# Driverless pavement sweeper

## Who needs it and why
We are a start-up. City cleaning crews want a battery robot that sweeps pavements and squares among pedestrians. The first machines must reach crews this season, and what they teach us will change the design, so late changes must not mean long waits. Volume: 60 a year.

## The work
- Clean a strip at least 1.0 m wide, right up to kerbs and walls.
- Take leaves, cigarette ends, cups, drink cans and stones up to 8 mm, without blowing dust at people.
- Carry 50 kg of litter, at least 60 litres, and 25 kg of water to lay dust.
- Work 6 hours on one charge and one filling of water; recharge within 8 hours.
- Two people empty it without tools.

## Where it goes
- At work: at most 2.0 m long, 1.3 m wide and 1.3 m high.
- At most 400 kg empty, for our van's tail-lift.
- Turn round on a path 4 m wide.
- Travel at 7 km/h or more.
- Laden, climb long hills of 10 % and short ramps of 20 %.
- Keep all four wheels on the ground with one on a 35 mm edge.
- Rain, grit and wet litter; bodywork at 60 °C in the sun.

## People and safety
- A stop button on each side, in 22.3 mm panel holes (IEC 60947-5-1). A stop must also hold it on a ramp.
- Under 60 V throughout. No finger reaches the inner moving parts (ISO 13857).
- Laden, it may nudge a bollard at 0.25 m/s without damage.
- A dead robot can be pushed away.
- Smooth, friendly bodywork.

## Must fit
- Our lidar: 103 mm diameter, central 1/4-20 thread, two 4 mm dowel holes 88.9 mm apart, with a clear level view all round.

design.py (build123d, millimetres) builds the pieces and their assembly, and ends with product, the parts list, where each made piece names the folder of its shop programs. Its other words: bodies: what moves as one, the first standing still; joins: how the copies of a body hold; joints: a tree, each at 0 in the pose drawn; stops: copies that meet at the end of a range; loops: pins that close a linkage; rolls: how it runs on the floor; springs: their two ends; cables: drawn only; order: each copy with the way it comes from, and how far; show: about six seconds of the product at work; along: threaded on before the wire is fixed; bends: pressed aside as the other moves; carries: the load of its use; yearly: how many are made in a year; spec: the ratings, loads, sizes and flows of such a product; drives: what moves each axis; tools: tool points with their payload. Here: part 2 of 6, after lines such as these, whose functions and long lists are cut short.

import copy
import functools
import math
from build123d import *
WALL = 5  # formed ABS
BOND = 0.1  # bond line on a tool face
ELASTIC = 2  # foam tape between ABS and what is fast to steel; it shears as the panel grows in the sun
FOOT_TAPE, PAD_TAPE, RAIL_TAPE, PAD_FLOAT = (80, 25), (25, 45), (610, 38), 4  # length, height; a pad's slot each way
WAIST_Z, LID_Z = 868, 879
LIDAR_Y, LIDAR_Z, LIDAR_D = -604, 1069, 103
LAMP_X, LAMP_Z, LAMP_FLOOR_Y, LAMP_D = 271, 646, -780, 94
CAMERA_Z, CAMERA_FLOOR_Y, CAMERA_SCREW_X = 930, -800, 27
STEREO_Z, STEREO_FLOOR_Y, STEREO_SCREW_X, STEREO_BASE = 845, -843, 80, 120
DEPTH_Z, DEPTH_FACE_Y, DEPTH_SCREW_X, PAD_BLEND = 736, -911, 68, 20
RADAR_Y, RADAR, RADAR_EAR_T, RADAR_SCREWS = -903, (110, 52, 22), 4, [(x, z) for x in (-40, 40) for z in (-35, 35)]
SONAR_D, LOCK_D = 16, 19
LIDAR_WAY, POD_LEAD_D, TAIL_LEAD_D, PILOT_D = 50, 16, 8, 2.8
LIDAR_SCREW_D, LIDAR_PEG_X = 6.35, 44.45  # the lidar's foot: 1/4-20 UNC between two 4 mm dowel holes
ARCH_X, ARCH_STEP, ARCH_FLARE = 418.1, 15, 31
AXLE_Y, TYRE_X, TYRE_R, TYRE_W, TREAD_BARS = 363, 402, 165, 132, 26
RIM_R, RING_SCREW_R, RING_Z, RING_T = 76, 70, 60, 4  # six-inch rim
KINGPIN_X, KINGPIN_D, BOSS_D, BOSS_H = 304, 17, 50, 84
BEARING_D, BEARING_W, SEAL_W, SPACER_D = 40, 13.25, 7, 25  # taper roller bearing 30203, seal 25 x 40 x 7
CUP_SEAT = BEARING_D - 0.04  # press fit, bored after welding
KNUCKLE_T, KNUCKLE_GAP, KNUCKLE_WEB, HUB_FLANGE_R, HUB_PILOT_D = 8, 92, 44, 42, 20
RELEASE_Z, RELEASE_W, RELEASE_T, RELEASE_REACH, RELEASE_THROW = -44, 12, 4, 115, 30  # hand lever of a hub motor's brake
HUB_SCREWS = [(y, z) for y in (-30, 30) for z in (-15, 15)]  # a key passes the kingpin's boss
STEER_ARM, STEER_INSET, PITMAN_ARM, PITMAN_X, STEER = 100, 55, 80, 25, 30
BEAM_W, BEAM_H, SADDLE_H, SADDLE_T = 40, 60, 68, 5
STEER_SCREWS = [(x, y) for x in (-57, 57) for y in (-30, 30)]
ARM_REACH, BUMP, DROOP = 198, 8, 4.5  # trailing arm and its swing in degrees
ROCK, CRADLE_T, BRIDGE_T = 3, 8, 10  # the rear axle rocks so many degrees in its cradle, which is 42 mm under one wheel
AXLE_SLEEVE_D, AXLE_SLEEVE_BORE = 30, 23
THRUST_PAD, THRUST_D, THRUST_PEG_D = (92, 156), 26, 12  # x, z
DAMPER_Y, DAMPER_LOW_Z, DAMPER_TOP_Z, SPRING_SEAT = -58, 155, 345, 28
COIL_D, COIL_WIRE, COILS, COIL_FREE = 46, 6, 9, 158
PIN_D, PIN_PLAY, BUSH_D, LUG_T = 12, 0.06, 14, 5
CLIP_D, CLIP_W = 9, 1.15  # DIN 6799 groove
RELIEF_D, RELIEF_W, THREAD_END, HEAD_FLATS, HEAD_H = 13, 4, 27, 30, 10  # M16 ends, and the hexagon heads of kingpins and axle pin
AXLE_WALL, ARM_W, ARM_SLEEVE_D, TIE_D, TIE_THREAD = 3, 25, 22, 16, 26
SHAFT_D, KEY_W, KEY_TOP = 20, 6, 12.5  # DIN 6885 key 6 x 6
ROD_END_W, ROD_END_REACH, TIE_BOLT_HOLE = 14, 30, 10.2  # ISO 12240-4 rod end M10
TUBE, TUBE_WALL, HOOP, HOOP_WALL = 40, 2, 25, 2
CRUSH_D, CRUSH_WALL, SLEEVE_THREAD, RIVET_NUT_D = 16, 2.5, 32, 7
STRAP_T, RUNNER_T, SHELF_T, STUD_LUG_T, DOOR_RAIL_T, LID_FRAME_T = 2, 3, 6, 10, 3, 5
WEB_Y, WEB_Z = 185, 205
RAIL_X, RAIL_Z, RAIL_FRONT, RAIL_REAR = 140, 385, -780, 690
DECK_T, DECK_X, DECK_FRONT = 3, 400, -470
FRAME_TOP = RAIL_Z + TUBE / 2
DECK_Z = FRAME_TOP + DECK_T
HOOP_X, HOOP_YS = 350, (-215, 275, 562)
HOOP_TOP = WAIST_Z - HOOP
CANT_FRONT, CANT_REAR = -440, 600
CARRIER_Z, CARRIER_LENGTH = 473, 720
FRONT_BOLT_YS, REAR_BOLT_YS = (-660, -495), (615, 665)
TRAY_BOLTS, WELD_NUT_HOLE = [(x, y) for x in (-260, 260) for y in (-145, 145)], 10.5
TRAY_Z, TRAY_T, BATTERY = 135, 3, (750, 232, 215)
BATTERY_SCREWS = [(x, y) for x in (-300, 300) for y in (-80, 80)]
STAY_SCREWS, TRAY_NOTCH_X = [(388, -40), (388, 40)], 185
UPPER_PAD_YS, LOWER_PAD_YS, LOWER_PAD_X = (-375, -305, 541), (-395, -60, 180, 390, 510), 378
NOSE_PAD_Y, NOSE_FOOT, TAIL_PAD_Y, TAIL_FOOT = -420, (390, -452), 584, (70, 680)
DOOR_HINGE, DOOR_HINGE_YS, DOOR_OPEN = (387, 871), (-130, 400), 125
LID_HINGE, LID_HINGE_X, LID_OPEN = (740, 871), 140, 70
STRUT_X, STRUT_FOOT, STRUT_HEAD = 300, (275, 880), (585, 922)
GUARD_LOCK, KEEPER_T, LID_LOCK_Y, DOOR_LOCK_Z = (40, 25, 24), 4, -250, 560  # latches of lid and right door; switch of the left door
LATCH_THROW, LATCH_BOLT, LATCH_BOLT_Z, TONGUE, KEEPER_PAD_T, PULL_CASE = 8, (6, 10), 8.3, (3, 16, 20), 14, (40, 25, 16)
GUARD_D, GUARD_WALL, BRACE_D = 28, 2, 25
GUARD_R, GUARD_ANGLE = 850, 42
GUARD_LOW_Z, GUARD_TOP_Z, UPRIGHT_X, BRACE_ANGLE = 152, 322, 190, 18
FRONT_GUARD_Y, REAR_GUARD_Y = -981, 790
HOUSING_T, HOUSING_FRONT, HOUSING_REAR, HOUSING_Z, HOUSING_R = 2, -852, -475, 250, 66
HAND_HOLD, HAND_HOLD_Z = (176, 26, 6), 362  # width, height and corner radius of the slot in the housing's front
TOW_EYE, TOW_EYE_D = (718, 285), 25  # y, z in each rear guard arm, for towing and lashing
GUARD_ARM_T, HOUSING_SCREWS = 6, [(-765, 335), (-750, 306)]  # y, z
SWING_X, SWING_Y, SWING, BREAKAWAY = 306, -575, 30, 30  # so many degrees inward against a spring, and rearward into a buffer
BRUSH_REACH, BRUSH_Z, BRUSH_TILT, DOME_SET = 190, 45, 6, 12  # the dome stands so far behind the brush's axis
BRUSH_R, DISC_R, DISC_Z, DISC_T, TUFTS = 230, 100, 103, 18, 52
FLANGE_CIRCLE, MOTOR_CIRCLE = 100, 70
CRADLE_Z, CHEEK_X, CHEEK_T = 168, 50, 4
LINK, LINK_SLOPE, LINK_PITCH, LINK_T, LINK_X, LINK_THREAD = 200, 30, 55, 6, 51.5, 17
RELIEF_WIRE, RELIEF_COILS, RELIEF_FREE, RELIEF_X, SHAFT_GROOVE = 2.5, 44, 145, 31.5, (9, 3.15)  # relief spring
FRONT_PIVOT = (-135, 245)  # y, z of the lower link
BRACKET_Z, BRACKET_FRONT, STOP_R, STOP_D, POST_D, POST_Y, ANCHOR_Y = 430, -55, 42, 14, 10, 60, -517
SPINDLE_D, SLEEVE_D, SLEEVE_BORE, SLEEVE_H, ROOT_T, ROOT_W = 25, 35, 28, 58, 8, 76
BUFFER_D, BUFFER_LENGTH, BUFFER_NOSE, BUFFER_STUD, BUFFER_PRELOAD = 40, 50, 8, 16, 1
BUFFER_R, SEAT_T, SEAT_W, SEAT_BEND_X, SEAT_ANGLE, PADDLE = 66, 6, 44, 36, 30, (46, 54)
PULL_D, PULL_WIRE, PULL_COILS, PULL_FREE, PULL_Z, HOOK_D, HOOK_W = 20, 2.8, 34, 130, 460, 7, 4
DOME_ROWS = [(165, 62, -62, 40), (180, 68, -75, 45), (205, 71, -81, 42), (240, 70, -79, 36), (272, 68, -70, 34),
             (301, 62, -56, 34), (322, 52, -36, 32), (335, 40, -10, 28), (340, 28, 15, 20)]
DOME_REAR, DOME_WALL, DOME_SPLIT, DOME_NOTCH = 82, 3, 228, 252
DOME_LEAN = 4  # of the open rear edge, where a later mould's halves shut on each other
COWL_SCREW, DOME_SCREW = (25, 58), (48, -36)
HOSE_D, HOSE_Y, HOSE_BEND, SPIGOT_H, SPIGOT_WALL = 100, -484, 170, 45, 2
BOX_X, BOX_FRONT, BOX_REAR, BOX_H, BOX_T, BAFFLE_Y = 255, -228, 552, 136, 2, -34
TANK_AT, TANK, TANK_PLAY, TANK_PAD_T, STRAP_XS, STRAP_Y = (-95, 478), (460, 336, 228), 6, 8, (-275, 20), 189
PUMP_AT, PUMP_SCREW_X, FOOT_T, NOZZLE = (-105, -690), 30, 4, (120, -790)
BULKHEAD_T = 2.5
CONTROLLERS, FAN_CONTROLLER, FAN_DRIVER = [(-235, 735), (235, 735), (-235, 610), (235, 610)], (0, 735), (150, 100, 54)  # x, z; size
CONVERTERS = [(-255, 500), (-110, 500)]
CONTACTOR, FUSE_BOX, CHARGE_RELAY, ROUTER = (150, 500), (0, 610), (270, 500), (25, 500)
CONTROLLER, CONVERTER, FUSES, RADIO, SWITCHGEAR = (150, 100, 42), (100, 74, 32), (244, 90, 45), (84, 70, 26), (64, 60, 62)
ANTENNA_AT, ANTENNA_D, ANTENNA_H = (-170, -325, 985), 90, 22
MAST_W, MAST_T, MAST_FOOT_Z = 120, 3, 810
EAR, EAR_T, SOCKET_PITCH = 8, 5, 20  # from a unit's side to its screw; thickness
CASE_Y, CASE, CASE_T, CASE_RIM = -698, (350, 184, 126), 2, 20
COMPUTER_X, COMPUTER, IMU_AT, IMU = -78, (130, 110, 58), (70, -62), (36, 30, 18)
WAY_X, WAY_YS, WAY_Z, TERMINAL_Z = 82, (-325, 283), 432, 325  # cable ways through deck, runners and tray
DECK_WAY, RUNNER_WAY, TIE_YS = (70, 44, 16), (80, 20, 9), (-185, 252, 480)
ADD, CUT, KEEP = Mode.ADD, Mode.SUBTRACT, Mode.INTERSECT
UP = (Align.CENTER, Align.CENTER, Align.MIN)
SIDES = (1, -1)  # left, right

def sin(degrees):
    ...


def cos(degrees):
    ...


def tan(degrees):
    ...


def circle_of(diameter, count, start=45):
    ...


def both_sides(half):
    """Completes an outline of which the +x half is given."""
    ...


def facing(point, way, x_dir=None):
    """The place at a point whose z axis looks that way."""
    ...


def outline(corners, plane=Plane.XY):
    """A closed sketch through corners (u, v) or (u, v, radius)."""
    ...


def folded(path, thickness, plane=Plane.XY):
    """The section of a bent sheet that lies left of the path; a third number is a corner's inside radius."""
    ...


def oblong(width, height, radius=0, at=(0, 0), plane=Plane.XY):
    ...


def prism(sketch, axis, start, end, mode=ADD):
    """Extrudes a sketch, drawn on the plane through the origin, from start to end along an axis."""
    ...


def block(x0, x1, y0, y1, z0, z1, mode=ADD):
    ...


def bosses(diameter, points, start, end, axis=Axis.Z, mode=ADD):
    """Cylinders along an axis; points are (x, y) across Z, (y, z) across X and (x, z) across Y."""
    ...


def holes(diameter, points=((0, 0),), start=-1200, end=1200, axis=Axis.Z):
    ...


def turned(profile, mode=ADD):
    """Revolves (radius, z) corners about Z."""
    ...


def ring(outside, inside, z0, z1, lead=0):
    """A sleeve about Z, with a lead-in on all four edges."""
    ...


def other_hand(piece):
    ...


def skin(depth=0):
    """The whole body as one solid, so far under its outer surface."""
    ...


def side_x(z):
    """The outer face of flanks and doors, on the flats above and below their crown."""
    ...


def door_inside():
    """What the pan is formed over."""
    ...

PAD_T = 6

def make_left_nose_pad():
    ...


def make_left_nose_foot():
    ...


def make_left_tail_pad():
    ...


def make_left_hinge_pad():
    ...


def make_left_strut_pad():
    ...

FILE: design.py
@functools.cache
def make_left_keeper_pad():
    x, z = HOOP_X - HOOP / 2, WAIST_Z + GUARD_LOCK[2] + KEEPER_T
    with BuildPart() as pad:
        prism(outline([(x, z), (370, z), (374, LID_Z + 2), (400, LID_Z + 2), (400, z + 36), (356, z + 36), (358, z + KEEPER_PAD_T, 4),
                       (x, z + KEEPER_PAD_T)], Plane.XZ), Axis.Y, LID_LOCK_Y - STRIKER_LENGTH / 2, LID_LOCK_Y + STRIKER_LENGTH / 2)
        add(skin(WALL + BOND), mode=KEEP)
        holes(PILOT_D, [(HOOP_X, LID_LOCK_Y + k) for k, _ in LOCK_SCREWS], z, z + KEEPER_PAD_T)
    return pad.part


def make_door_keeper_pad():
    x, half = HOOP_X + HOOP / 2 + GUARD_LOCK[2] + KEEPER_T, STRIKER_LENGTH / 2
    with BuildPart() as pad:
        block(0, 40, -HOOP / 2, HOOP / 2, -half, half)
        add(Pos(-x - BOND, 0, -DOOR_LOCK_Z) * door_inside(), mode=KEEP)
        holes(PILOT_D, [(0, k) for k, _ in LOCK_SCREWS], axis=Axis.X)
    return pad.part


def make_right_keeper_pad():
    return other_hand(make_left_keeper_pad())


def make_right_nose_pad():
    return other_hand(make_left_nose_pad())


def make_right_nose_foot():
    return other_hand(make_left_nose_foot())


def make_right_tail_pad():
    return other_hand(make_left_tail_pad())


def make_right_hinge_pad():
    return other_hand(make_left_hinge_pad())


def make_right_strut_pad():
    return other_hand(make_left_strut_pad())


def wall_inside(y, z):
    """The inner face of the left flank or door; its z looks into the body, and its x rearward."""
    return facing((side_x(z), y, z), (-1, 0, side_x(z + 1) - side_x(z)), (0, 1, 0)) * Pos(0, 0, WALL)


def make_foam_tape(size):
    with BuildPart() as tape:
        Box(*size, ELASTIC, align=UP)
    return tape.part


def pad_slot():
    """Takes up the welded frame's scatter."""
    prism(oblong(5.5, 5.5 + 2 * PAD_FLOAT, 2.7), Axis.Z, 0, PAD_T, CUT)


def make_flank_pad():
    """Hangs a flank on the cant rail; the lid closes on its lip."""
    (length, height), gap = PAD_TAPE, LID_Z - WAIST_Z - BOND
    inside = [(side_x(z) - WALL - ELASTIC - HOOP_X, z - WAIST_Z) for z in (WAIST_Z - height - 2, WAIST_Z + 1)]
    with BuildPart() as pad:
        prism(outline([(-11, 0), (24, 0), (28, -height - 2), *inside, (37, 1), (37, gap), (14, gap), (10, PAD_T), (-11, PAD_T)], Plane.XZ),
              Axis.Y, -length / 2, length / 2)
        pad_slot()
    return pad.part


def make_flank_foot():
    length, height = FOOT_TAPE
    inside = [(side_x(z) - WALL - ELASTIC - LOWER_PAD_X, z - DECK_Z) for z in (DECK_Z, DECK_Z + height + 1)]
    with BuildPart() as foot:
        prism(outline([(-11, 0), *inside, (27, height + 1), (24, PAD_T), (-11, PAD_T)], Plane.XZ), Axis.Y, -length / 2, length / 2)
        pad_slot()
    return foot.part


# ---------------------------------------------------------------- wheels (z is the axle, pointing outward)
def make_tyre():
    half = TYRE_W / 2

    def section(depth):
        side = [(RIM_R, half - 14), (90, half - 14), (98, half - 1 + depth, 12), (149 - depth, half + 1 - depth, 27), (TYRE_R - depth, 22, 100)]
        return side + [(r, -z, *k) for r, z, *k in reversed(side)]

    wave = [(-half - 5, 14), (-30, 12, 24), (0, -12, 18), (30, 12, 24), (half + 5, 14)]
    with BuildPart() as groove:
        prism(folded([(y, z, *r) for z, y, *r in wave], 5, Plane.YZ), Axis.X, -TYRE_R - 5, -112)
        for s in SIDES:  # a short groove in each shoulder, between two waves
            add(Rot(0, 0, 180 / TREAD_BARS) * Pos(-TYRE_R + 20, 11, s * (half - 12)) * Box(50, 4, 36, mode=Mode.PRIVATE))
        turned(section(5), CUT)
    with BuildPart() as tyre:
        turned(section(0))
        add([copy.deepcopy(cut).rotate(Axis.Z, 3 + 360 * k / TREAD_BARS) for k in range(TREAD_BARS) for cut in groove.solids()], mode=CUT)
    return tyre.part


STATOR_Z = KINGPIN_X + KNUCKLE_WEB - TYRE_X


def make_hub_motor_stator():
    pilot = HUB_PILOT_D / 2 - 0.05
    with BuildPart() as stator:
        turned([(0, STATOR_Z - 6), (pilot - 1, STATOR_Z - 6), (pilot, STATOR_Z - 5), (pilot, STATOR_Z), (HUB_FLANGE_R, STATOR_Z), (HUB_FLANGE_R, -37),
                (18, -37), (18, -30), (62, -30), (62, 46), (0, 46)])
        holes(8, HUB_SCREWS, STATOR_Z, STATOR_Z + 15)
        apex = -(RELEASE_W / 2 + 0.05) / sin(RELEASE_THROW / 2)
        gate = outline(both_sides([((y - apex) * tan(RELEASE_THROW / 2), y) for y in (-RELEASE_W / 2 - 0.1, HUB_FLANGE_R)]))
        prism(gate, Axis.Z, RELEASE_Z - RELEASE_T - 0.05, RELEASE_Z + 0.05, CUT)
        bosses(6, [(0, 0)], RELEASE_Z - RELEASE_T - 1, RELEASE_Z + 1)
    return stator.part


def make_brake_release():
    """Thrown over, it holds the spring brake off so that the robot can be pushed, and its switch bars the drive"""
    half, crank = RELEASE_W / 2, LEG_Z + KNUCKLE_T + 11
    with BuildPart() as lever:
        prism(folded([(RELEASE_REACH, -72), (crank, -72), (crank, RELEASE_Z), (-half, RELEASE_Z)], RELEASE_T, Plane.YZ), Axis.X, -half, half)
        prism(outline(both_sides([(half, -half, half - 0.1), (half, RELEASE_REACH, 4)])), Axis.Z, -80, 0, KEEP)
        holes(6.06)
    return lever.part


def make_hub_motor_rotor():
    seat = TYRE_W / 2 - 14
    with BuildPart() as rotor:
        turned([(0, 46.1), (62.1, 46.1), (62.1, -30.1), (18.05, -30.1), (18.05, -35), (70, -35), (72, -seat - 4), (88, -seat - 4), (88, -seat),
                (RIM_R, -seat), (RIM_R, seat), (88, seat), (88, RING_Z), (60, RING_Z), (56, RING_Z + 3), (0, RING_Z + 4)])
        holes(4, circle_of(2 * RING_SCREW_R, 6, 15), RING_Z - 10, RING_Z)
    return rotor.part


def make_trim_ring():
    with BuildPart() as trim:
        ring(180, 148, 0, RING_T)
        bosses(20, circle_of(2 * RING_SCREW_R + 6, 6, 15), 0, RING_T)
        fillet([e for e in trim.edges().filter_by(Axis.Z) if abs(math.hypot(e.center().X, e.center().Y) - 74) < 0.01 and abs(e.center().Y) > 1], 5)
        holes(4.5, circle_of(2 * RING_SCREW_R, 6, 15))
    return trim.part


# ---------------------------------------------------------------- guards (origin at the middle of the bow, which bulges to -y)
LOOP_R = (GUARD_TOP_Z - GUARD_LOW_Z) / 2
GUARD_Z = GUARD_LOW_Z + LOOP_R
GUARD_ARM_X = RAIL_X + TUBE / 2 + HOUSING_T
BRACE_END, BRACE_ROOT = (UPRIGHT_X - GUARD_D / 2) / cos(BRACE_ANGLE), BRACE_D / 2 / sin(2 * BRACE_ANGLE)
NOTCH_D, NOTCH_Z = GUARD_D + 0.5, LOOP_R + 0.15
PUMP_SCREWS = [(PUMP_AT[0] + s * PUMP_SCREW_X, PUMP_AT[1]) for s in SIDES]


def bow(x):
    """How far the guard's rails have swept back at x."""
    return GUARD_R - math.sqrt(GUARD_R ** 2 - x ** 2)


def bent_tube(radius, angle):
    """Starts at the origin along +x and bends toward +y."""
    with BuildPart() as tube:
        with BuildSketch(Plane.YZ):
            Circle(GUARD_D / 2)
            Circle(GUARD_D / 2 - GUARD_WALL, mode=CUT)
        revolve(axis=Axis((0, radius, 0), (0, 0, 1)), revolution_arc=angle)
    return tube.part


def make_guard_rail():
    return bent_tube(GUARD_R, GUARD_ANGLE)


def make_guard_loop():
    return bent_tube(LOOP_R, 180)


def make_guard_upright():
    with BuildPart() as upright:
        ring(GUARD_D, GUARD_D - 2 * GUARD_WALL, 7 - LOOP_R, LOOP_R - 7)
        holes(NOTCH_D, [(0, s * NOTCH_Z) for s in SIDES], axis=Axis.X)
    return upright.part


def brace(start):
    """A diagonal along z, mitred against the uprights; a half one begins on the whole one."""
    with BuildPart() as tube:
        ring(BRACE_D, BRACE_D - 2 * GUARD_WALL, -250, 250)
        split(bisect_by=Plane((0, 0, BRACE_END), z_dir=(-sin(BRACE_ANGLE), 0, cos(BRACE_ANGLE))), keep=Keep.BOTTOM)
        split(bisect_by=start or Plane((0, 0, -BRACE_END), z_dir=(-sin(BRACE_ANGLE), 0, cos(BRACE_ANGLE))))
    return tube.part


def make_guard_brace():
    return brace(None)


def make_guard_half_brace():
    return brace(Plane((0, 0, BRACE_ROOT), z_dir=(cos(2 * BRACE_ANGLE), 0, sin(2 * BRACE_ANGLE))))


def guard_arm(corners, rail_y, bolt_ys, *bores):
    """A plate from the frame's rail to both rails of a guard; drawn as (y, z)."""
    return plate(corners, GUARD_ARM_T, (GUARD_D + 1.8, [(rail_y, GUARD_LOW_Z), (rail_y, GUARD_TOP_Z)]), (11, [(y, RAIL_Z) for y in bolt_ys]), *bores)


def make_front_guard_arm():
    y = FRONT_GUARD_Y + bow(GUARD_ARM_X + GUARD_ARM_T / 2)
    return guard_arm([(y + 6, 333), (-800, 333, 20), (-690, 403, 20), (HOUSING_REAR, 403, 5), (HOUSING_REAR, 365, 5), (-640, 345, 30),
                      (-835, 252, 40), (y + 28, 141, 20), (y + 6, 141), (y + 6, 163), (y + 18, 163, 5), (-850, 278, 10), (-850, 311, 10), (y + 6, 311)],
                     y, FRONT_BOLT_YS, (5.5, HOUSING_SCREWS))


def make_rear_guard_arm():
    y = REAR_GUARD_Y - bow(GUARD_ARM_X - HOUSING_T + GUARD_ARM_T / 2)
    return guard_arm([(y - 5, 333), (690, 403, 10), (595, 403, 5), (595, 365, 5), (670, 320, 20), (y - 45, 141, 10), (y - 6, 141), (y - 6, 163),
                      (y - 26, 175, 8), (y - 26, 300, 8), (y - 6, 311)], y, REAR_BOLT_YS, (TOW_EYE_D, [TOW_EYE]))


def housing_line(grow, rear):
    """The outer face of the central housing in plan."""
    x, radius = GUARD_ARM_X + grow, HOUSING_R + grow
    return [(-x, rear), (-x, HOUSING_FRONT - grow, radius), (x, HOUSING_FRONT - grow, radius), (x, rear)]


def make_central_housing():
    with BuildPart() as housing:
        prism(folded(housing_line(0, HOUSING_REAR), HOUSING_T), Axis.Z, HOUSING_Z + 32, FRAME_TOP - 2)
        prism(oblong(*HAND_HOLD, (0, HAND_HOLD_Z), Plane.XZ), Axis.Y, -900, -800, CUT)
        holes(11, [(y, RAIL_Z) for y in FRONT_BOLT_YS], axis=Axis.X)
        holes(RIVET_NUT_D, HOUSING_SCREWS, axis=Axis.X)
    return housing.part


def make_housing_band():
    with BuildPart() as band:
        prism(folded(housing_line(-HOUSING_T, -620), HOUSING_T), Axis.Z, HOUSING_Z, HOUSING_Z + 46)
    return band.part


def make_housing_floor():
    with BuildPart() as floor:
        prism(outline([(x, y, *[r + HOUSING_T for r in k]) for x, y, *k in housing_line(-HOUSING_T, -620)]), Axis.Z, -DECK_T, 0)
        prism(oblong(52, 130, 10, (0, -620)), Axis.Z, -DECK_T, 0, CUT)  # the mouth's actuator rises into it
        holes(5.5, PUMP_SCREWS)
        holes(8.5, [(s * NOZZLE[0], NOZZLE[1]) for s in SIDES])
    return floor.part


# ---------------------------------------------------------------- brushes (z is the brush's axis, the tips at z = 0)
def make_brush_disc():
    with BuildPart() as disc:
        turned([(20.2, DISC_Z), (DISC_R, DISC_Z), (DISC_R, DISC_Z + 11, 4), (75, DISC_Z + DISC_T), (20.2, DISC_Z + DISC_T)])
        holes(9, circle_of(FLANGE_CIRCLE, 4))
    return disc.part


def make_bristles():
    def strand(root, tip, k):
        """One of the three tapered strands into which a tuft fans out."""
        start, end = Vector(root, 2.8 * k, DISC_Z - 3), Vector(tip - 3 * abs(k), tip * 0.039 * k, 3)
        with BuildPart() as wedge:
            with Locations(Plane((start + end) / 2, x_dir=(end - start).cross(Vector(0, 0, 1)), z_dir=start - end)):
                Wedge(8, (end - start).length, 8, 2.6, 2.6, 5.4, 5.4, rotation=(90, 0, 0))
        return wedge.part

    rows = [(DISC_R - 7, BRUSH_R - 2, 0), (DISC_R - 17, BRUSH_R - 17, 0.5)]  # root, tip, stagger
    tuft = [(strand(root, tip, k), stagger) for root, tip, stagger in rows for k in (-1, 0, 1)]
    with BuildPart() as bristles:
        ring(2 * DISC_R - 6, 2 * DISC_R - 44, DISC_Z - 5, DISC_Z)
        add([Rot(0, 0, (k + stagger) * 360 / TUFTS) * s for k in range(TUFTS) for s, stagger in tuft], clean=False)
    return bristles.part


DOME_POSTS, DOME_FOOT, DOME_SEAT = both_sides([DOME_SCREW]), DOME_SPLIT + 0.5, 280  # seat of the screw bosses


def dome_body(inset):
    lifts = [inset] + [0] * (len(DOME_ROWS) - 4) + [-inset / 2, -inset, -inset]
    with BuildPart() as body:
        loft([outline(both_sides([(half - inset, front + inset, radius - inset), (half - inset, DOME_REAR + 10)]), Plane.XY.offset(z + lift))
              for (z, half, front, radius), lift in zip(DOME_ROWS, lifts)])
        split(bisect_by=Plane((0, DOME_REAR + inset, DOME_SPLIT), z_dir=(0, cos(DOME_LEAN), sin(DOME_LEAN))), keep=Keep.BOTTOM)
    return body.part


def under_dome(gap):
    """The cowl's share of the shell, seen from the front."""
    return outline(both_sides([(90, 150), (90, DOME_SPLIT + gap), (50 + gap, DOME_SPLIT + gap, 10), (36 + gap, DOME_NOTCH + gap, 14)]), Plane.XZ)


def make_brush_dome():
    seats = [(*post, DOME_SEAT) for post in DOME_POSTS]
    with BuildPart() as dome:
        with Locations(*seats):
            Cone(3.5, 3.5 + 40 * tan(0.6), 40, align=UP)
        add(dome_body(DOME_WALL / 2), mode=KEEP)
        add(dome_body(0) - dome_body(DOME_WALL))
        prism(under_dome(DOME_FOOT - DOME_SPLIT), Axis.Y, -100, 100, CUT)
        with Locations(*seats):
            Cone(1.5, 1.5 - 28 * tan(0.6), 28, align=UP, mode=CUT)
    return dome.part


def make_brush_cowl():
    with BuildPart() as cowl:
        add(dome_body(0))
        add(dome_body(DOME_WALL), mode=CUT)
        prism(under_dome(0), Axis.Y, -100, 100, KEEP)
        bosses(11, DOME_POSTS, CRADLE_Z - 1, DOME_SEAT)
        holes(7.6, DOME_POSTS, 150, DOME_SEAT - 6)
        holes(3.9, DOME_POSTS)
        holes(86, [(0, -DOME_SET)], 150, CRADLE_Z + 1)
        holes(4.5, both_sides([COWL_SCREW]), 150, CRADLE_Z + 1)
    return cowl.part


# ---------------------------------------------------------------- sensors, lamps and buttons (z looks out of the panel)
def make_lidar_base():
    with BuildPart() as base:
        turned([(0, 0), (LIDAR_D / 2, 0), (LIDAR_D / 2, 31, 1), (0, 31)])
        holes(LIDAR_SCREW_D, start=0, end=7.1)
        holes(4, both_sides([(LIDAR_PEG_X, 0)]), 0, 5.5)
    return base.part


def make_lidar_window():
    with BuildPart() as window:
        bosses(LIDAR_D - 3, [(0, 0)], 31, 76)
    return window.part


def make_lidar_cap():
    with BuildPart() as cap:
        turned([(0, 76), (LIDAR_D / 2 - 1, 76), (LIDAR_D / 2 - 1, 83, 3), (0, 84)])
    return cap.part


def make_headlight():
    with BuildPart() as lamp:
        turned([(0, -18), (11, -18), (11, 0), (LAMP_D / 2 - 3, 0), (LAMP_D / 2, 20), (LAMP_D / 2, 42, 1), (43, 42), (43, 36), (0, 36)])
    return lamp.part


def make_headlight_ring():
    with BuildPart() as halo:
        turned([(33, 36), (40, 36), (40, 43, 3), (33, 43, 3)])
    return halo.part


def make_headlight_lens():
    with BuildPart() as lens:
        turned([(0, 36), (32.5, 36), (32.5, 39), (24, 39), (17, 50, 22), (0, 50)])
    return lens.part


def camera(width, height, depth, screw_x, snout, lenses):
    """A case behind the panel, with a snout (width, height, length) through its window."""
    with BuildPart() as case:
        prism(oblong(width, height, 6), Axis.Z, -depth, 0)
        prism(oblong(*snout[:2], snout[1] / 2 - 0.5), Axis.Z, 0, snout[2])
        for x, diameter in lenses:
            holes(diameter, [(x, 0)], snout[2] - 2, snout[2])
        holes(3, [(s * screw_x, 0) for s in SIDES], -8, 0)
    return case.part


def make_front_camera():
    return camera(66, 26, 28, CAMERA_SCREW_X, (33, 21, 11), [(0, 18)])


def make_stereo_camera():
    return camera(172, 30, 33, STEREO_SCREW_X, (147, 24, 6), [(-STEREO_BASE / 2, 18), (0, 6), (STEREO_BASE / 2, 18)])


def make_depth_camera():
    return camera(144, 29, 10, DEPTH_SCREW_X, (124, 29, 17), [])


def make_depth_window():
    with BuildPart() as window:
        prism(oblong(116, 20, 9.5), Axis.Z, 17, 18.5)
        holes(10, [(-47, 0), (-14, 0), (14, 0), (47, 0)], 18, 19)
    return window.part


def make_camera_lens():
    with BuildPart() as lens:
        turned([(0, 0), (8.95, 0), (8.95, 1.5), (5, 3.5, 8), (0, 3.5)])
    return lens.part


def make_side_camera():
    with BuildPart() as case:
        turned([(0, -10), (6.9, -10), (6.9, -1), (4, 0.5, 4), (0, 0.5)])
    return case.part


def make_radar():
    width, height, depth = RADAR
    with BuildPart() as radar:
        prism(oblong(width, height, 8, plane=Plane.XZ), Axis.Y, 0, depth)
        for x, z in RADAR_SCREWS[1::2]:
            prism(oblong(14, 2 * z + 14, 6, (x, 0), Plane.XZ), Axis.Y, depth - RADAR_EAR_T, depth)
        holes(3.9, RADAR_SCREWS, axis=Axis.Y)
    return radar.part


def make_sonar():
    with BuildPart() as sonar:
        turned([(0, -26), (SONAR_D / 2 - 0.05, -26), (SONAR_D / 2 - 0.05, 0.3), (9.5, 0.3), (9, 2), (7, 2), (7, 1.4), (0, 1.4)])
    return sonar.part


def make_stop_button():
    with BuildPart() as body:
        turned([(0, -44), (9.5, -44), (9.5, -16), (11, -16), (11, 0), (14, 0), (14, 9, 1), (0, 9)])
    return body.part


def make_stop_knob():
    with BuildPart() as knob:
        turned([(0, 9), (11, 9), (11, 16), (20, 17), (20, 28, 5), (0, 30)])
        holes(5, circle_of(43, 10), 15, 31)
    return knob.part


def make_charge_socket():
    with BuildPart() as socket:
        turned([(0, -24), (11, -24), (11, 0), (19, 0), (19, 4), (16, 4), (16, 18, 2), (0, 18)])
    return socket.part


def make_tail_lamp():
    with BuildPart() as lamp:
        prism(oblong(63.4, 103.4, 16), Axis.Z, 0, 8)
        fillet(lamp.faces().sort_by(Axis.Z)[-1].edges(), 2)
    return lamp.part


# ---------------------------------------------------------------- frame
def box_tube(width, height, wall, axis, start, end):
    plane = Plane.YZ if axis == Axis.X else Plane.XZ if axis == Axis.Y else Plane.XY
    prism(oblong(width, height, 2 * wall, plane=plane), axis, start, end)
    prism(oblong(width - 2 * wall, height - 2 * wall, wall, plane=plane), axis, start, end, CUT)


def sawn_tube(size, length, axis=Axis.X):
    with BuildPart() as tube:
        box_tube(size, size, TUBE_WALL, axis, -length / 2, length / 2)
    return tube.part


def plate(corners, thickness, *bores):
    """A flat blank with holes (diameter, points)."""
    with BuildPart() as blank:
        prism(outline(corners), Axis.Z, 0, thickness)
        for diameter, points in bores:
            holes(diameter, points)
    return blank.part


RAIL_IN, RAIL_OUT = RAIL_X - TUBE / 2, RAIL_X + TUBE / 2
RISER_H = CARRIER_Z - TUBE / 2 - FRAME_TOP
POST_H = HOOP_TOP - HOOP - DECK_Z
DOOR_HINGE_SCREWS = [(HOOP_X - DOOR_HINGE[0], y) for y in (-22, 22)]
LID_HINGE_SCREWS = [(-62, 0), (-82, 0)]
BOX_FEET, FAN_FEET = ([(x, y) for x in (-200, 200) for y in ys] for ys in (HOOP_YS[:2], HOOP_YS[1:]))
STRAP_FEET = [(x, TANK_AT[1] + s * STRAP_Y) for x in STRAP_XS for s in SIDES]
DECK_NUTS = STRAP_FEET + both_sides([NOSE_FOOT, TAIL_FOOT, *[(LOWER_PAD_X, y) for y in LOWER_PAD_YS]])


def ears(at, size):
    """Where the two screws of an electrical unit lie."""
    return [(at[0] + s * (size[0] / 2 + EAR), at[1]) for s in SIDES]


CASE_SCREWS, LOCK_SCREWS = ears((COMPUTER_X, 0), COMPUTER) + ears(IMU_AT, IMU), ears((0, 0), GUARD_LOCK)
BULKHEAD_SCREWS = [p for places, size in ((CONTROLLERS, CONTROLLER), (CONVERTERS, CONVERTER), ([FUSE_BOX], FUSES), ([ROUTER], RADIO),
                                          ([CONTACTOR, CHARGE_RELAY], SWITCHGEAR), ([FAN_CONTROLLER], FAN_DRIVER)) for at in places for p in ears(at, size)]
MAST_SCREWS = [(ANTENNA_AT[0] + s * MAST_W / 3, MAST_FOOT_Z) for s in SIDES]


def make_frame_rail():
    with BuildPart() as rail:
        box_tube(TUBE, TUBE, TUBE_WALL, Axis.Y, RAIL_FRONT, RAIL_REAR)
        holes(CRUSH_D, [(y, 0) for y in FRONT_BOLT_YS + REAR_BOLT_YS], axis=Axis.X)
    return rail.part


def make_cross_member():
    return sawn_tube(TUBE, 2 * RAIL_IN)


def make_crush_tube():
    with BuildPart() as tube:
        ring(CRUSH_D, CRUSH_D - 2 * CRUSH_WALL, -TUBE / 2, TUBE / 2)
    return tube.part


def make_threaded_sleeve():
    """Welded through a rail, it takes a guard's bolt."""
    with BuildPart() as sleeve:
        ring(CRUSH_D, 8.5, -TUBE / 2, TUBE / 2)
        holes(10, start=TUBE / 2 - SLEEVE_THREAD)
    return sleeve.part


def make_outrigger():
    with BuildPart() as outrigger:
        box_tube(TUBE, TUBE, TUBE_WALL, Axis.X, RAIL_OUT, DECK_X - 10)
        holes(CRUSH_D, [(TRAY_BOLTS[-1][0], 0)])
    return outrigger.part


def make_carrier_riser():
    return sawn_tube(TUBE, RISER_H, Axis.Z)


def make_brush_carrier():
    with BuildPart() as carrier:
        box_tube(TUBE, TUBE, TUBE_WALL, Axis.X, -CARRIER_LENGTH / 2, CARRIER_LENGTH / 2)
        holes(SLEEVE_D, [(s * SWING_X, 0) for s in SIDES])
    return carrier.part


def make_swing_sleeve():
    with BuildPart() as sleeve:
        ring(SLEEVE_D - 0.1, SLEEVE_BORE, -SLEEVE_H / 2, SLEEVE_H / 2, 0.5)
    return sleeve.part


def make_deck():
    with BuildPart() as deck:
        prism(outline(both_sides([(DECK_X, DECK_FRONT, 5), (DECK_X, 590, 20), (280, 700, 20)])), Axis.Z, 0, DECK_T)
        holes(HOSE_D + 36, [(0, HOSE_Y)])
        for s in SIDES:
            prism(oblong(140, 210, 20, (s * 245, 0)), Axis.Z, 0, DECK_T, CUT)
            for y in WAY_YS:
                prism(oblong(*DECK_WAY, (s * WAY_X, y)), Axis.Z, 0, DECK_T, CUT)
        holes(RIVET_NUT_D, DECK_NUTS)
        holes(WELD_NUT_HOLE, TRAY_BOLTS)
    return deck.part


def make_case_shelf():
    return plate(both_sides([(RAIL_OUT - 3, -CASE[1] / 2 + 8, 5), (RAIL_OUT - 3, CASE[1] / 2, 5)]), SHELF_T, (5, CASE_SCREWS))


def make_arm_hanger():
    y, z = ARM_REACH, TYRE_R
    return plate([(y - 22, z - 22, 20), (y + 22, z - 22, 20), (y + 22, 210, 30), (y - 8, 350, 30), (y - 8, 394), (y - 100, 394), (y - 100, 362, 10),
                  (y - 22, 262, 40)], LUG_T, (PIN_D, [(y, z)]))


def make_hanger_web():
    """Makes a channel of two arm hangers, which bears the axle's side force."""
    return plate(both_sides([(TUBE / 2, WEB_Z), (TUBE / 2, FRAME_TOP - TUBE)]), LUG_T)


def make_damper_hanger():
    y, z = DAMPER_Y, DAMPER_TOP_Z
    return plate([(y - 14, z - 17, 15), (y + 14, z - 17, 15), (y + 35, 394), (y - 35, 394)], LUG_T, (PIN_D, [(y, z)]))


def make_hoop_post():
    return sawn_tube(HOOP, POST_H, Axis.Z)


def make_lock_post():
    """A hoop post that carries a door's latch or switch, or the latches' release."""
    with BuildPart() as post:
        add(make_hoop_post())
        holes(RIVET_NUT_D, [(0, DOOR_LOCK_Z + k - DECK_Z - POST_H / 2) for k, _ in LOCK_SCREWS], 0, HOOP, Axis.X)
    return post.part


def make_hoop_bar():
    with BuildPart() as bar:
        box_tube(HOOP, HOOP, HOOP_WALL, Axis.X, -HOOP_X - HOOP / 2, HOOP_X + HOOP / 2)
        holes(RIVET_NUT_D, [(x, 0) for x, _ in BOX_FEET[::2]])
    return bar.part


CANT_SCREW_YS = [NOSE_PAD_Y, TAIL_PAD_Y, *UPPER_PAD_YS, *[LID_LOCK_Y + k for k, _ in LOCK_SCREWS],
                 *[y + k for y in DOOR_HINGE_YS for _, k in DOOR_HINGE_SCREWS]]


def make_cant_rail():
    with BuildPart() as rail:
        box_tube(HOOP, HOOP, HOOP_WALL, Axis.Y, CANT_FRONT, CANT_REAR)
        holes(RIVET_NUT_D, [(0, y) for y in CANT_SCREW_YS], 0, HOOP)
    return rail.part


def make_hinge_stub():
    with BuildPart() as stub:
        box_tube(HOOP, HOOP, HOOP_WALL, Axis.Y, BOX_REAR + 4, LID_HINGE[0] - 52)
        holes(RIVET_NUT_D, [(0, LID_HINGE[0] + x) for x, _ in LID_HINGE_SCREWS], 0, HOOP)
    return stub.part


def make_strut_lug():
    y, z = STRUT_FOOT
    return plate([(y - 10, HOOP_TOP), (y + 10, HOOP_TOP), (y + 10, z + 11, 9), (y - 10, z + 11, 9)], STUD_LUG_T, (6, [STRUT_FOOT]))


def make_bulkhead():
    return plate(both_sides([(HOOP_X, DECK_Z + 40, 3), (HOOP_X, HOOP_TOP - HOOP / 2, 3)]), BULKHEAD_T, (RIVET_NUT_D, BULKHEAD_SCREWS + MAST_SCREWS))


def make_tray_half():
    y, top, floor = BATTERY[1] / 2 + TRAY_T, FRAME_TOP - TUBE, TRAY_Z + TRAY_T
    with BuildPart() as tray:
        prism(folded([(y + 44, top), (y, top), (y, floor), (0, floor)], TRAY_T, Plane.YZ), Axis.X, 2 - DECK_X, DECK_X - 2)
        holes(9, TRAY_BOLTS + BATTERY_SCREWS)
        holes(5.5, both_sides(STAY_SCREWS))
        prism(oblong(2 * TRAY_NOTCH_X, 130, 15, (0, top), Plane.XZ), Axis.Y, y - 10, y + 50, CUT)  # passes the arm hangers, and bares the sockets
    return tray.part


def make_sill_stay():
    """Lies on the battery tray's floor, so that the pack can be lowered with the bodywork on."""
    x = ARCH_X + ARCH_STEP - WALL - ELASTIC - STAY_SCREWS[0][0]
    half = (STAY_SCREWS[1][1] - STAY_SCREWS[0][1]) / 2
    with BuildPart() as stay:
        prism(folded([(-10, 0), (x, 0), (x, 67)], STRAP_T, Plane.XZ), Axis.Y, -half - 15, half + 15)
        holes(RIVET_NUT_D, [(0, -half), (0, half)])
    return stay.part


# ---------------------------------------------------------------- axles (+y toward the robot's middle)
LEG_Z = KNUCKLE_GAP / 2
PITMAN_Z = TYRE_R + LEG_Z
BEAM_TOP = TYRE_R + BEAM_H / 2
TIE_Z = PITMAN_Z + KNUCKLE_T + ROD_END_W / 2
TIE_SPAN = (KINGPIN_X - STEER_INSET - PITMAN_X, STEER_ARM - PITMAN_ARM)
TIE_LENGTH, TIE_SKEW = math.hypot(*TIE_SPAN) - 2 * ROD_END_REACH, math.degrees(math.atan2(TIE_SPAN[1], TIE_SPAN[0]))
SEAT_Z = BOSS_H / 2 - SEAL_W - BEARING_W
KINGPIN_TOP, SLEEVE_TOP = LEG_Z + KNUCKLE_T - 1, LEG_Z + KNUCKLE_T + 2

CRADLE_IN = SLEEVE_H / 2 + 1.8
CRADLE_OUT, BRIDGE_XS = CRADLE_IN + CRADLE_T, (RAIL_IN - LUG_T, RAIL_OUT + LUG_T)
AXLE_PIN_END = CRADLE_OUT - 0.3  # the nut draws the cheeks so far in before it seats, and they hold the pin from turning
BRIDGE_Z = TYRE_R - BEAM_H / 2 / cos(ROCK) - BRIDGE_XS[1] * tan(ROCK) - BRIDGE_T
EYE_W, PIN_GRIP = TUBE - 0.8, TUBE + 2 * LUG_T + 0.7  # room for weld scatter and powder
DAMPER = DAMPER_TOP_Z - DAMPER_LOW_Z


def damper_length(swing):
    eye = Vector(DAMPER_Y - ARM_REACH, DAMPER_LOW_Z - TYRE_R).rotate(Axis.Z, -swing) + Vector(ARM_REACH, TYRE_R)
    return (Vector(DAMPER_Y, DAMPER_TOP_Z) - eye).length


def make_axle_beam():
    with BuildPart() as beam:
        box_tube(BEAM_W, BEAM_H, AXLE_WALL, Axis.X, 17 - KINGPIN_X, KINGPIN_X - 17)
        holes(BOSS_D, [(s * KINGPIN_X, 0) for s in SIDES])
    return beam.part


def make_rear_axle_beam():
    with BuildPart() as beam:
        add(make_axle_beam())
        holes(AXLE_SLEEVE_D, axis=Axis.Y)
    return beam.part


def make_axle_sleeve():
    with BuildPart() as sleeve:
        ring(AXLE_SLEEVE_D - 0.1, AXLE_SLEEVE_BORE, -SLEEVE_H / 2, SLEEVE_H / 2, 0.5)
    return sleeve.part


def cradle_cheek(*top):
    """One of the two plates between which the rear axle rocks; drawn as (x, z)."""
    x0, x1 = BRIDGE_XS
    return plate(both_sides([(40, TYRE_R - 30, 20), (x0 - 10, BRIDGE_Z, 10), (x1 + 6, BRIDGE_Z, 4), *top]), CRADLE_T,
                 (SHAFT_D, [(0, TYRE_R)]), (THRUST_PEG_D, both_sides([THRUST_PAD])))


def make_inner_cheek():
    return cradle_cheek((BRIDGE_XS[1] + 6, TYRE_R + 26, 4))


def make_outer_cheek():
    return cradle_cheek((BRIDGE_XS[1] + 6, TYRE_R + 7, 3), (100, TYRE_R + 7, 20), (40, TYRE_R + 26, 20))


def make_cradle_bridge():
    """Joins the cheeks under the beam, and is its stop."""
    return plate(both_sides([(TUBE / 2 + LUG_T, -CRADLE_IN), (TUBE / 2 + LUG_T, CRADLE_IN)]), BRIDGE_T)


def make_thrust_pad():
    """Takes a wheel's blow off the axle pin."""
    peg, r, top = THRUST_PEG_D / 2 + 0.04, THRUST_D / 2, CRADLE_IN - BEAM_W / 2 - 0.4
    with BuildPart() as pad:
        turned([(0, -top), (r - 1, -top), (r, 1 - top), (r, 0), (peg, 0), (peg, 6), (peg - 0.6, 7), (0, 7)])
    return pad.part


def make_kingpin_boss():
    r, seat, top = BOSS_D / 2 - 0.05, CUP_SEAT / 2, BOSS_H / 2
    half = [(seat - 3, SEAT_Z), (seat, SEAT_Z), (seat, top - 0.8), (seat + 0.8, top), (r - 0.8, top), (r, top - 0.8)]
    with BuildPart() as boss:
        turned(half + [(x, -z) for x, z in reversed(half)])
    return boss.part


def make_bearing_cup():
    with BuildPart() as cup:
        turned([(15.5, SEAT_Z), (BEARING_D / 2, SEAT_Z, 1), (BEARING_D / 2, SEAT_Z + 11), (18, SEAT_Z + 11)])
    return cup.part


def make_bearing_cone():
    with BuildPart() as cone:
        turned([(KINGPIN_D / 2, SEAT_Z + 1.25), (15.75, SEAT_Z + 1.25), (17.97, SEAT_Z + 11), (12.4, SEAT_Z + 11), (12.4, SEAT_Z + BEARING_W),
                (KINGPIN_D / 2, SEAT_Z + BEARING_W, 1)])
    return cone.part


def make_kingpin_seal():
    with BuildPart() as seal:
        ring(BEARING_D, SPACER_D, BOSS_H / 2 - SEAL_W, BOSS_H / 2, 0.6)
    return seal.part


def make_kingpin_spacer():
    with BuildPart() as spacer:
        ring(SPACER_D, KINGPIN_D + 0.1, SEAT_Z + BEARING_W, LEG_Z, 0.5)
    return spacer.part


def make_kingpin_sleeve():
    """Slides through the knuckle's upper leg, so that the nut sets the bearings without bending the fork."""
    with BuildPart() as sleeve:
        ring(SPACER_D - 0.04, KINGPIN_D + 0.04, SEAT_Z + BEARING_W, SLEEVE_TOP, 0.5)
    return sleeve.part


def m16_end(shoulder):
    """Relief, thread and chamfer above a shoulder."""
    root, start, end = RELIEF_D / 2, shoulder + RELIEF_W, shoulder + THREAD_END
    return [(root, shoulder), (root, start), (8, start), (8, end - 1.5), (root, end), (0, end)]


def hexagon_pin(diameter, head, shoulder):
    """Turned from hexagon bar: a spanner holds its head while the lock nut is set."""
    r = diameter / 2
    with BuildPart() as pin:
        hexagon(HEAD_FLATS, head - HEAD_H, head)
        turned([(0, head), (r, head), (r, shoulder - 1), (max(r - 0.5, 8), shoulder), *m16_end(shoulder)])
    return pin.part


def make_kingpin():
    return hexagon_pin(KINGPIN_D - 0.02, -LEG_Z - KNUCKLE_T, KINGPIN_TOP)


def make_axle_pin():
    return hexagon_pin(SHAFT_D - PIN_PLAY, -CRADLE_OUT, AXLE_PIN_END)


@functools.cache
def make_left_knuckle():
    z, x, y, half = LEG_Z + KNUCKLE_T, -STEER_INSET, STEER_ARM, HUB_FLANGE_R
    with BuildPart() as knuckle:
        prism(folded([(x - 30, -z), (KNUCKLE_WEB, -z, 15), (KNUCKLE_WEB, z, 15), (x - 30, z)], KNUCKLE_T, Plane.XZ), Axis.Y, -half, 130)
        prism(outline([(50, -half), (50, half), (4, half, 5), (x + 7, y + 23, 14), (x - 23, y + 7, 14), (-25, 6), (-25, -half, 22)]),
              Axis.Z, -60, 60, KEEP)
        prism(outline([(50, half), (50, 130), (x - 30, 130), (x - 30, 0), (-25, 0), (-25, half, 15)]), Axis.Z, -60, 0, CUT)
        holes(KINGPIN_D, end=0)
        holes(SPACER_D, start=0)
        holes(HUB_PILOT_D, axis=Axis.X)
        holes(TIE_BOLT_HOLE, [(x, y)])
        holes(9, HUB_SCREWS, axis=Axis.X)
    return knuckle.part


def make_right_knuckle():
    return other_hand(make_left_knuckle())


def trailing_arm(root):
    with BuildPart() as arm:
        box_tube(ARM_W, TUBE, AXLE_WALL, Axis.Y, root, ARM_REACH + 20)
        holes(ARM_SLEEVE_D, [(ARM_REACH, 0)], axis=Axis.X)
    return arm.part


def make_trailing_arm():
    return trailing_arm(BEAM_W / 2)


def make_rear_trailing_arm():
    return trailing_arm(CRADLE_OUT)


def make_arm_sleeve():
    with BuildPart() as sleeve:
        ring(ARM_SLEEVE_D - 0.1, BUSH_D, 1 - EYE_W / 2, EYE_W / 2 - 1, 0.5)
    return sleeve.part


def damper_lug(root, rise):
    y, z = DAMPER_Y, DAMPER_LOW_Z
    return plate([(y - 18, z - 16, 14), (-root, z - 16 + rise), (-root, z + 16 + rise), (y - 18, z + 16, 14)], LUG_T, (PIN_D, [(y, z)]))


def make_damper_lug():
    return damper_lug(BEAM_W / 2, 3)


def make_rear_damper_lug():
    return damper_lug(CRADLE_OUT, -3)


def make_pivot_pin():
    r, grip, root = (PIN_D - PIN_PLAY) / 2, PIN_GRIP, CLIP_D / 2
    with BuildPart() as pin:
        turned([(0, -3), (8.5, -3), (9, -2.5), (9, 0), (r, 0), (r, grip), (root, grip), (root, grip + CLIP_W), (r, grip + CLIP_W),
                (r, grip + 4), (r - 1, grip + 5), (0, grip + 5)])
    return pin.part


def make_steering_saddle():
    with BuildPart() as saddle:
        prism(folded(both_sides([(88, 0), (88, SADDLE_H)]), SADDLE_T, Plane.XZ), Axis.Y, -44, 44)
        prism(outline(both_sides([(14, 0), (44, SADDLE_H - 30), (44, SADDLE_H)]), Plane.YZ), Axis.X, -100, 100, KEEP)
        holes(50)
        holes(9, STEER_SCREWS)
    return saddle.part


def keyed_bore(diameter, width, top):
    holes(diameter)
    block(0, top + 0.3, -width / 2, width / 2, -200, 200, CUT)


def shaft_key(diameter, width, top, z0, z1):
    prism(oblong(width - 0.02, z1 - z0, width / 2 - 0.1, (0, (z0 + z1) / 2), Plane.YZ), Axis.X, diameter / 2 - 2, top)


SET_SCREW_Z = 25


def make_pitman_hub():
    with BuildPart() as hub:
        turned([(10.5, 0), (15.5, 0), (15.9, 0.5), (15.9, KNUCKLE_T), (22, KNUCKLE_T), (22, 39), (21, 40), (10.5, 40), (10, 39.5), (10, 0.5)])
        keyed_bore(SHAFT_D, KEY_W, KEY_TOP)
        holes(5, [(0, SET_SCREW_Z)], 0, 30, Axis.X)
    return hub.part


def make_pitman_arm():
    x, y = PITMAN_X + 17, PITMAN_ARM
    return plate(both_sides([(28, -28, 26), (26, 35, 40), (x, y - 14, 14), (x, y + 17, 14)]), KNUCKLE_T,
                 (32, [(0, 0)]), (TIE_BOLT_HOLE, both_sides([(PITMAN_X, y)])))


def make_steering_motor():
    with BuildPart() as case:
        prism(oblong(134, 82, 8), Axis.Z, 0, 10)
        prism(oblong(92, 104, 18, (0, 11)), Axis.Z, 10, 74)
        bosses(49.7, [(0, 0)], -3, 0)
        bosses(44, [(0, 0)], 74, 86)  # absolute encoder
        bosses(70, [(18, 42)], 60, 165, Axis.Y)
        bosses(58, [(18, 42)], 165, 180, Axis.Y)
        holes(25.1, start=-5, end=60)
        holes(9, STEER_SCREWS)
    return case.part


def make_steering_shaft():
    with BuildPart() as shaft:
        turned([(0, -50), (9, -50), (9.99, -49), (9.99, -12), (12.5, -12), (12.5, 59.9), (0, 59.9)])
        shaft_key(SHAFT_D, KEY_W, KEY_TOP, -47, -15)
    return shaft.part


def make_tie_rod():
    with BuildPart() as rod:
        bosses(TIE_D, [(0, 0)], 0, TIE_LENGTH, Axis.X)
        holes(10, start=0, end=TIE_THREAD, axis=Axis.X)
        holes(10, start=TIE_LENGTH - TIE_THREAD, end=TIE_LENGTH, axis=Axis.X)
    return rod.part


def make_rod_end():
    with BuildPart() as eye:
        turned([(0, -5.25), (14, -5.25, 2), (14, 5.25, 2), (0, 5.25)])
        bosses(10, [(0, 0)], 11, 48, Axis.X)
        Sphere(9.55, mode=CUT)
    return eye.part


def make_rod_end_ball():
    with BuildPart() as ball:
        Sphere(9.5)
        Box(30, 30, ROD_END_W, mode=KEEP)
        holes(10)
    return ball.part


def damper_eye(z):
    bosses(24, [(0, z)], -11, 11, Axis.X)
    holes(PIN_D, [(0, z)], axis=Axis.X)


def make_damper_spacer():
    with BuildPart() as spacer:
        ring(18, PIN_D + 0.2, 11.05, EYE_W / 2, 0.4)
    return spacer.part


def make_spring_retainer():
    with BuildPart() as retainer:
        ring(50, 12.1, DAMPER - SPRING_SEAT, DAMPER - SPRING_SEAT + 5)
        block(-6.05, 6.05, 0, 30, 0, DAMPER, CUT)
    return retainer.part


DAMPER_TUBE = damper_length(BUMP) - SPRING_SEAT - 10  # meets the bump stop


def make_damper_body():
    with BuildPart() as body:
        turned([(0, 8), (9, 8), (9, 22), (25, 24), (25, SPRING_SEAT), (15, SPRING_SEAT), (15, DAMPER_TUBE), (5.05, DAMPER_TUBE),
                (5.05, DAMPER_TUBE - 8), (11.05, DAMPER_TUBE - 8), (11.05, 34), (0, 34)])
        damper_eye(0)
    return body.part


def make_damper_rod():
    seat, piston = DAMPER - SPRING_SEAT, DAMPER_TUBE - 8 - (damper_length(-DROOP) - DAMPER)
    with BuildPart() as rod:
        turned([(0, piston - 10), (11, piston - 10), (11, piston), (5, piston), (5, seat - 10), (15, seat - 10), (15, seat), (6, seat),
                (6, seat + 5), (15, seat + 5), (15, seat + 9), (9, seat + 10), (9, DAMPER - 8), (0, DAMPER - 8)])
        damper_eye(DAMPER)
    return rod.part


COIL_LENGTH = DAMPER - 2 * SPRING_SEAT


def make_road_spring():
    with BuildPart() as spring:
        ring(COIL_D, COIL_D - 2 * COIL_WIRE, 0, COIL_LENGTH)
    return spring.part


# ---------------------------------------------------------------- brush arms (origin under the swing axis, the brush at -y)
BRUSH = Pos(0, -BRUSH_REACH, BRUSH_Z) * Rot(BRUSH_TILT, 0, 0)
DOME = BRUSH * Pos(0, DOME_SET, 0)
REAR_PIVOT = (FRONT_PIVOT[0] + LINK * cos(LINK_SLOPE), FRONT_PIVOT[1] + LINK * sin(LINK_SLOPE))
PIVOTS = [(y, z + rise) for rise in (0, LINK_PITCH) for y, z in (REAR_PIVOT, FRONT_PIVOT)]  # lower rear, lower front, upper rear, upper front
RAM = math.dist(PIVOTS[0], PIVOTS[3])
STOP_ANGLE = math.degrees(math.acos((TUBE + STOP_D) / 2 / STOP_R)) - SWING / 2
# The left arm's pins, which meet the carrier at the end of the swing inward and of the breakaway.
STOP_PINS = [(STOP_R * sin(STOP_ANGLE), STOP_R * cos(STOP_ANGLE)), (0, (TUBE + STOP_D) / 2 / cos(SWING / 2 + BREAKAWAY))]
# How far the faces of the buffer's seat and of the paddle pass the swing axis; they are parallel at the end of the breakaway.
SEAT_OFFSET = (TUBE / 2 + SEAT_T) * cos(SEAT_ANGLE) - SEAT_BEND_X * sin(SEAT_ANGLE)
PADDLE_OFFSET = ((SEAT_OFFSET + BUFFER_LENGTH - BUFFER_NOSE) * cos(BREAKAWAY) - (BUFFER_R - BUFFER_D / 2 + BUFFER_NOSE) * sin(BREAKAWAY)
                 + BUFFER_NOSE - BUFFER_PRELOAD)
PADDLE_ANGLE = SEAT_ANGLE + BREAKAWAY + SWING / 2
SPINDLE_TOP = CARRIER_Z + SLEEVE_H / 2 + 1.6
HOOK_REACH = (HOOK_D + PULL_WIRE) / 2 + 0.05  # from a post's axis to the wire round it
PULL_LENGTH = SWING_X - POST_Y * sin(SWING / 2) - RAIL_X + 2 * HOOK_REACH
RELIEF_REACH = (SHAFT_GROOVE[0] + RELIEF_WIRE) / 2 + 0.05
RELIEF_LENGTH = math.dist(PIVOTS[1], PIVOTS[2]) + 2 * RELIEF_REACH
FLANGE_Z = DISC_Z + DISC_T


def make_swing_bracket():
    y, z = REAR_PIVOT
    with BuildPart() as bracket:
        prism(folded(both_sides([(CHEEK_X, 300), (CHEEK_X, BRACKET_Z)]), CHEEK_T, Plane.XZ), Axis.Y, BRACKET_FRONT, POST_Y + 14)
        prism(outline([(BRACKET_FRONT, 440), (BRACKET_FRONT, BRACKET_Z - 28, 4), (y - 14, z - 20, 18), (POST_Y + 14, z - 20, 20), (POST_Y + 14, 440)],
                      Plane.YZ), Axis.X, -60, 60, KEEP)
        holes(BUSH_D, PIVOTS[::2], axis=Axis.X)
        holes(SPINDLE_D + 0.2)
    return bracket.part


def buffer_face(side, angle, offset):
    """A face of the buffer's stroke, so many degrees ahead of the carrier; its z looks forward, and its y up."""
    return Rot(0, 0, -side * angle) * Pos(side * BUFFER_R, -offset, 0) * Plane.XZ.location


def make_root_plate():
    """Welded all round on the swing bracket, it takes the spindle's moment out to both cheeks; it is turned over for the right arm."""
    half, paddle = ROOT_W / 2, buffer_face(1, PADDLE_ANGLE, PADDLE_OFFSET)
    tenon = [tuple((paddle * Pos(x, 0, z)).position)[:2] for x, z in both_sides([(10.2, -0.2), (10.2, ROOT_T + 0.2)])]
    with BuildPart() as root:
        add(plate(both_sides([(16, -102, 8), (half, BRACKET_FRONT - 5, 20), (half, POST_Y + 14, 4)]), ROOT_T,
                  (SPINDLE_D + 0.2, [(0, 0)]), (STOP_D + 0.2, STOP_PINS), (POST_D + 0.2, [(0, POST_Y)])))
        prism(outline(tenon), Axis.Z, 0, ROOT_T, CUT)
    return root.part


def make_buffer_paddle():
    half, height = PADDLE[0] / 2, PADDLE[1]
    return plate(both_sides([(10, -ROOT_T), (10, 0), (half, 0), (half, height, 12)]), ROOT_T)


def make_buffer_seat():
    """On the front of the brush carrier, with its leg bent toward the paddle; it is turned over for the right side."""
    y, face = -TUBE / 2 - SEAT_T, buffer_face(1, SEAT_ANGLE, SEAT_OFFSET)
    tip = (face * Pos(BUFFER_D / 2 + 2, 0, 0)).position
    with BuildPart() as seat:
        prism(folded([(-SEAT_BEND_X, y), (SEAT_BEND_X, y, 14), (tip.X, tip.Y)], SEAT_T), Axis.Z, -SEAT_W / 2, SEAT_W / 2)
        with Locations(face):
            Cylinder(9 / 2, 3 * SEAT_T, mode=CUT)
    return seat.part


def make_swing_buffer():
    with BuildPart() as buffer:
        turned([(0, 2), (BUFFER_D / 2, 2), (BUFFER_D / 2, BUFFER_LENGTH, BUFFER_NOSE), (0, BUFFER_LENGTH)])
    return buffer.part


def make_buffer_stud():
    with BuildPart() as stud:
        turned([(0, -BUFFER_STUD), (3.3, -BUFFER_STUD), (4, 0.7 - BUFFER_STUD), (4, 0), (BUFFER_D / 2, 0), (BUFFER_D / 2, 2), (0, 2)])
    return stud.part
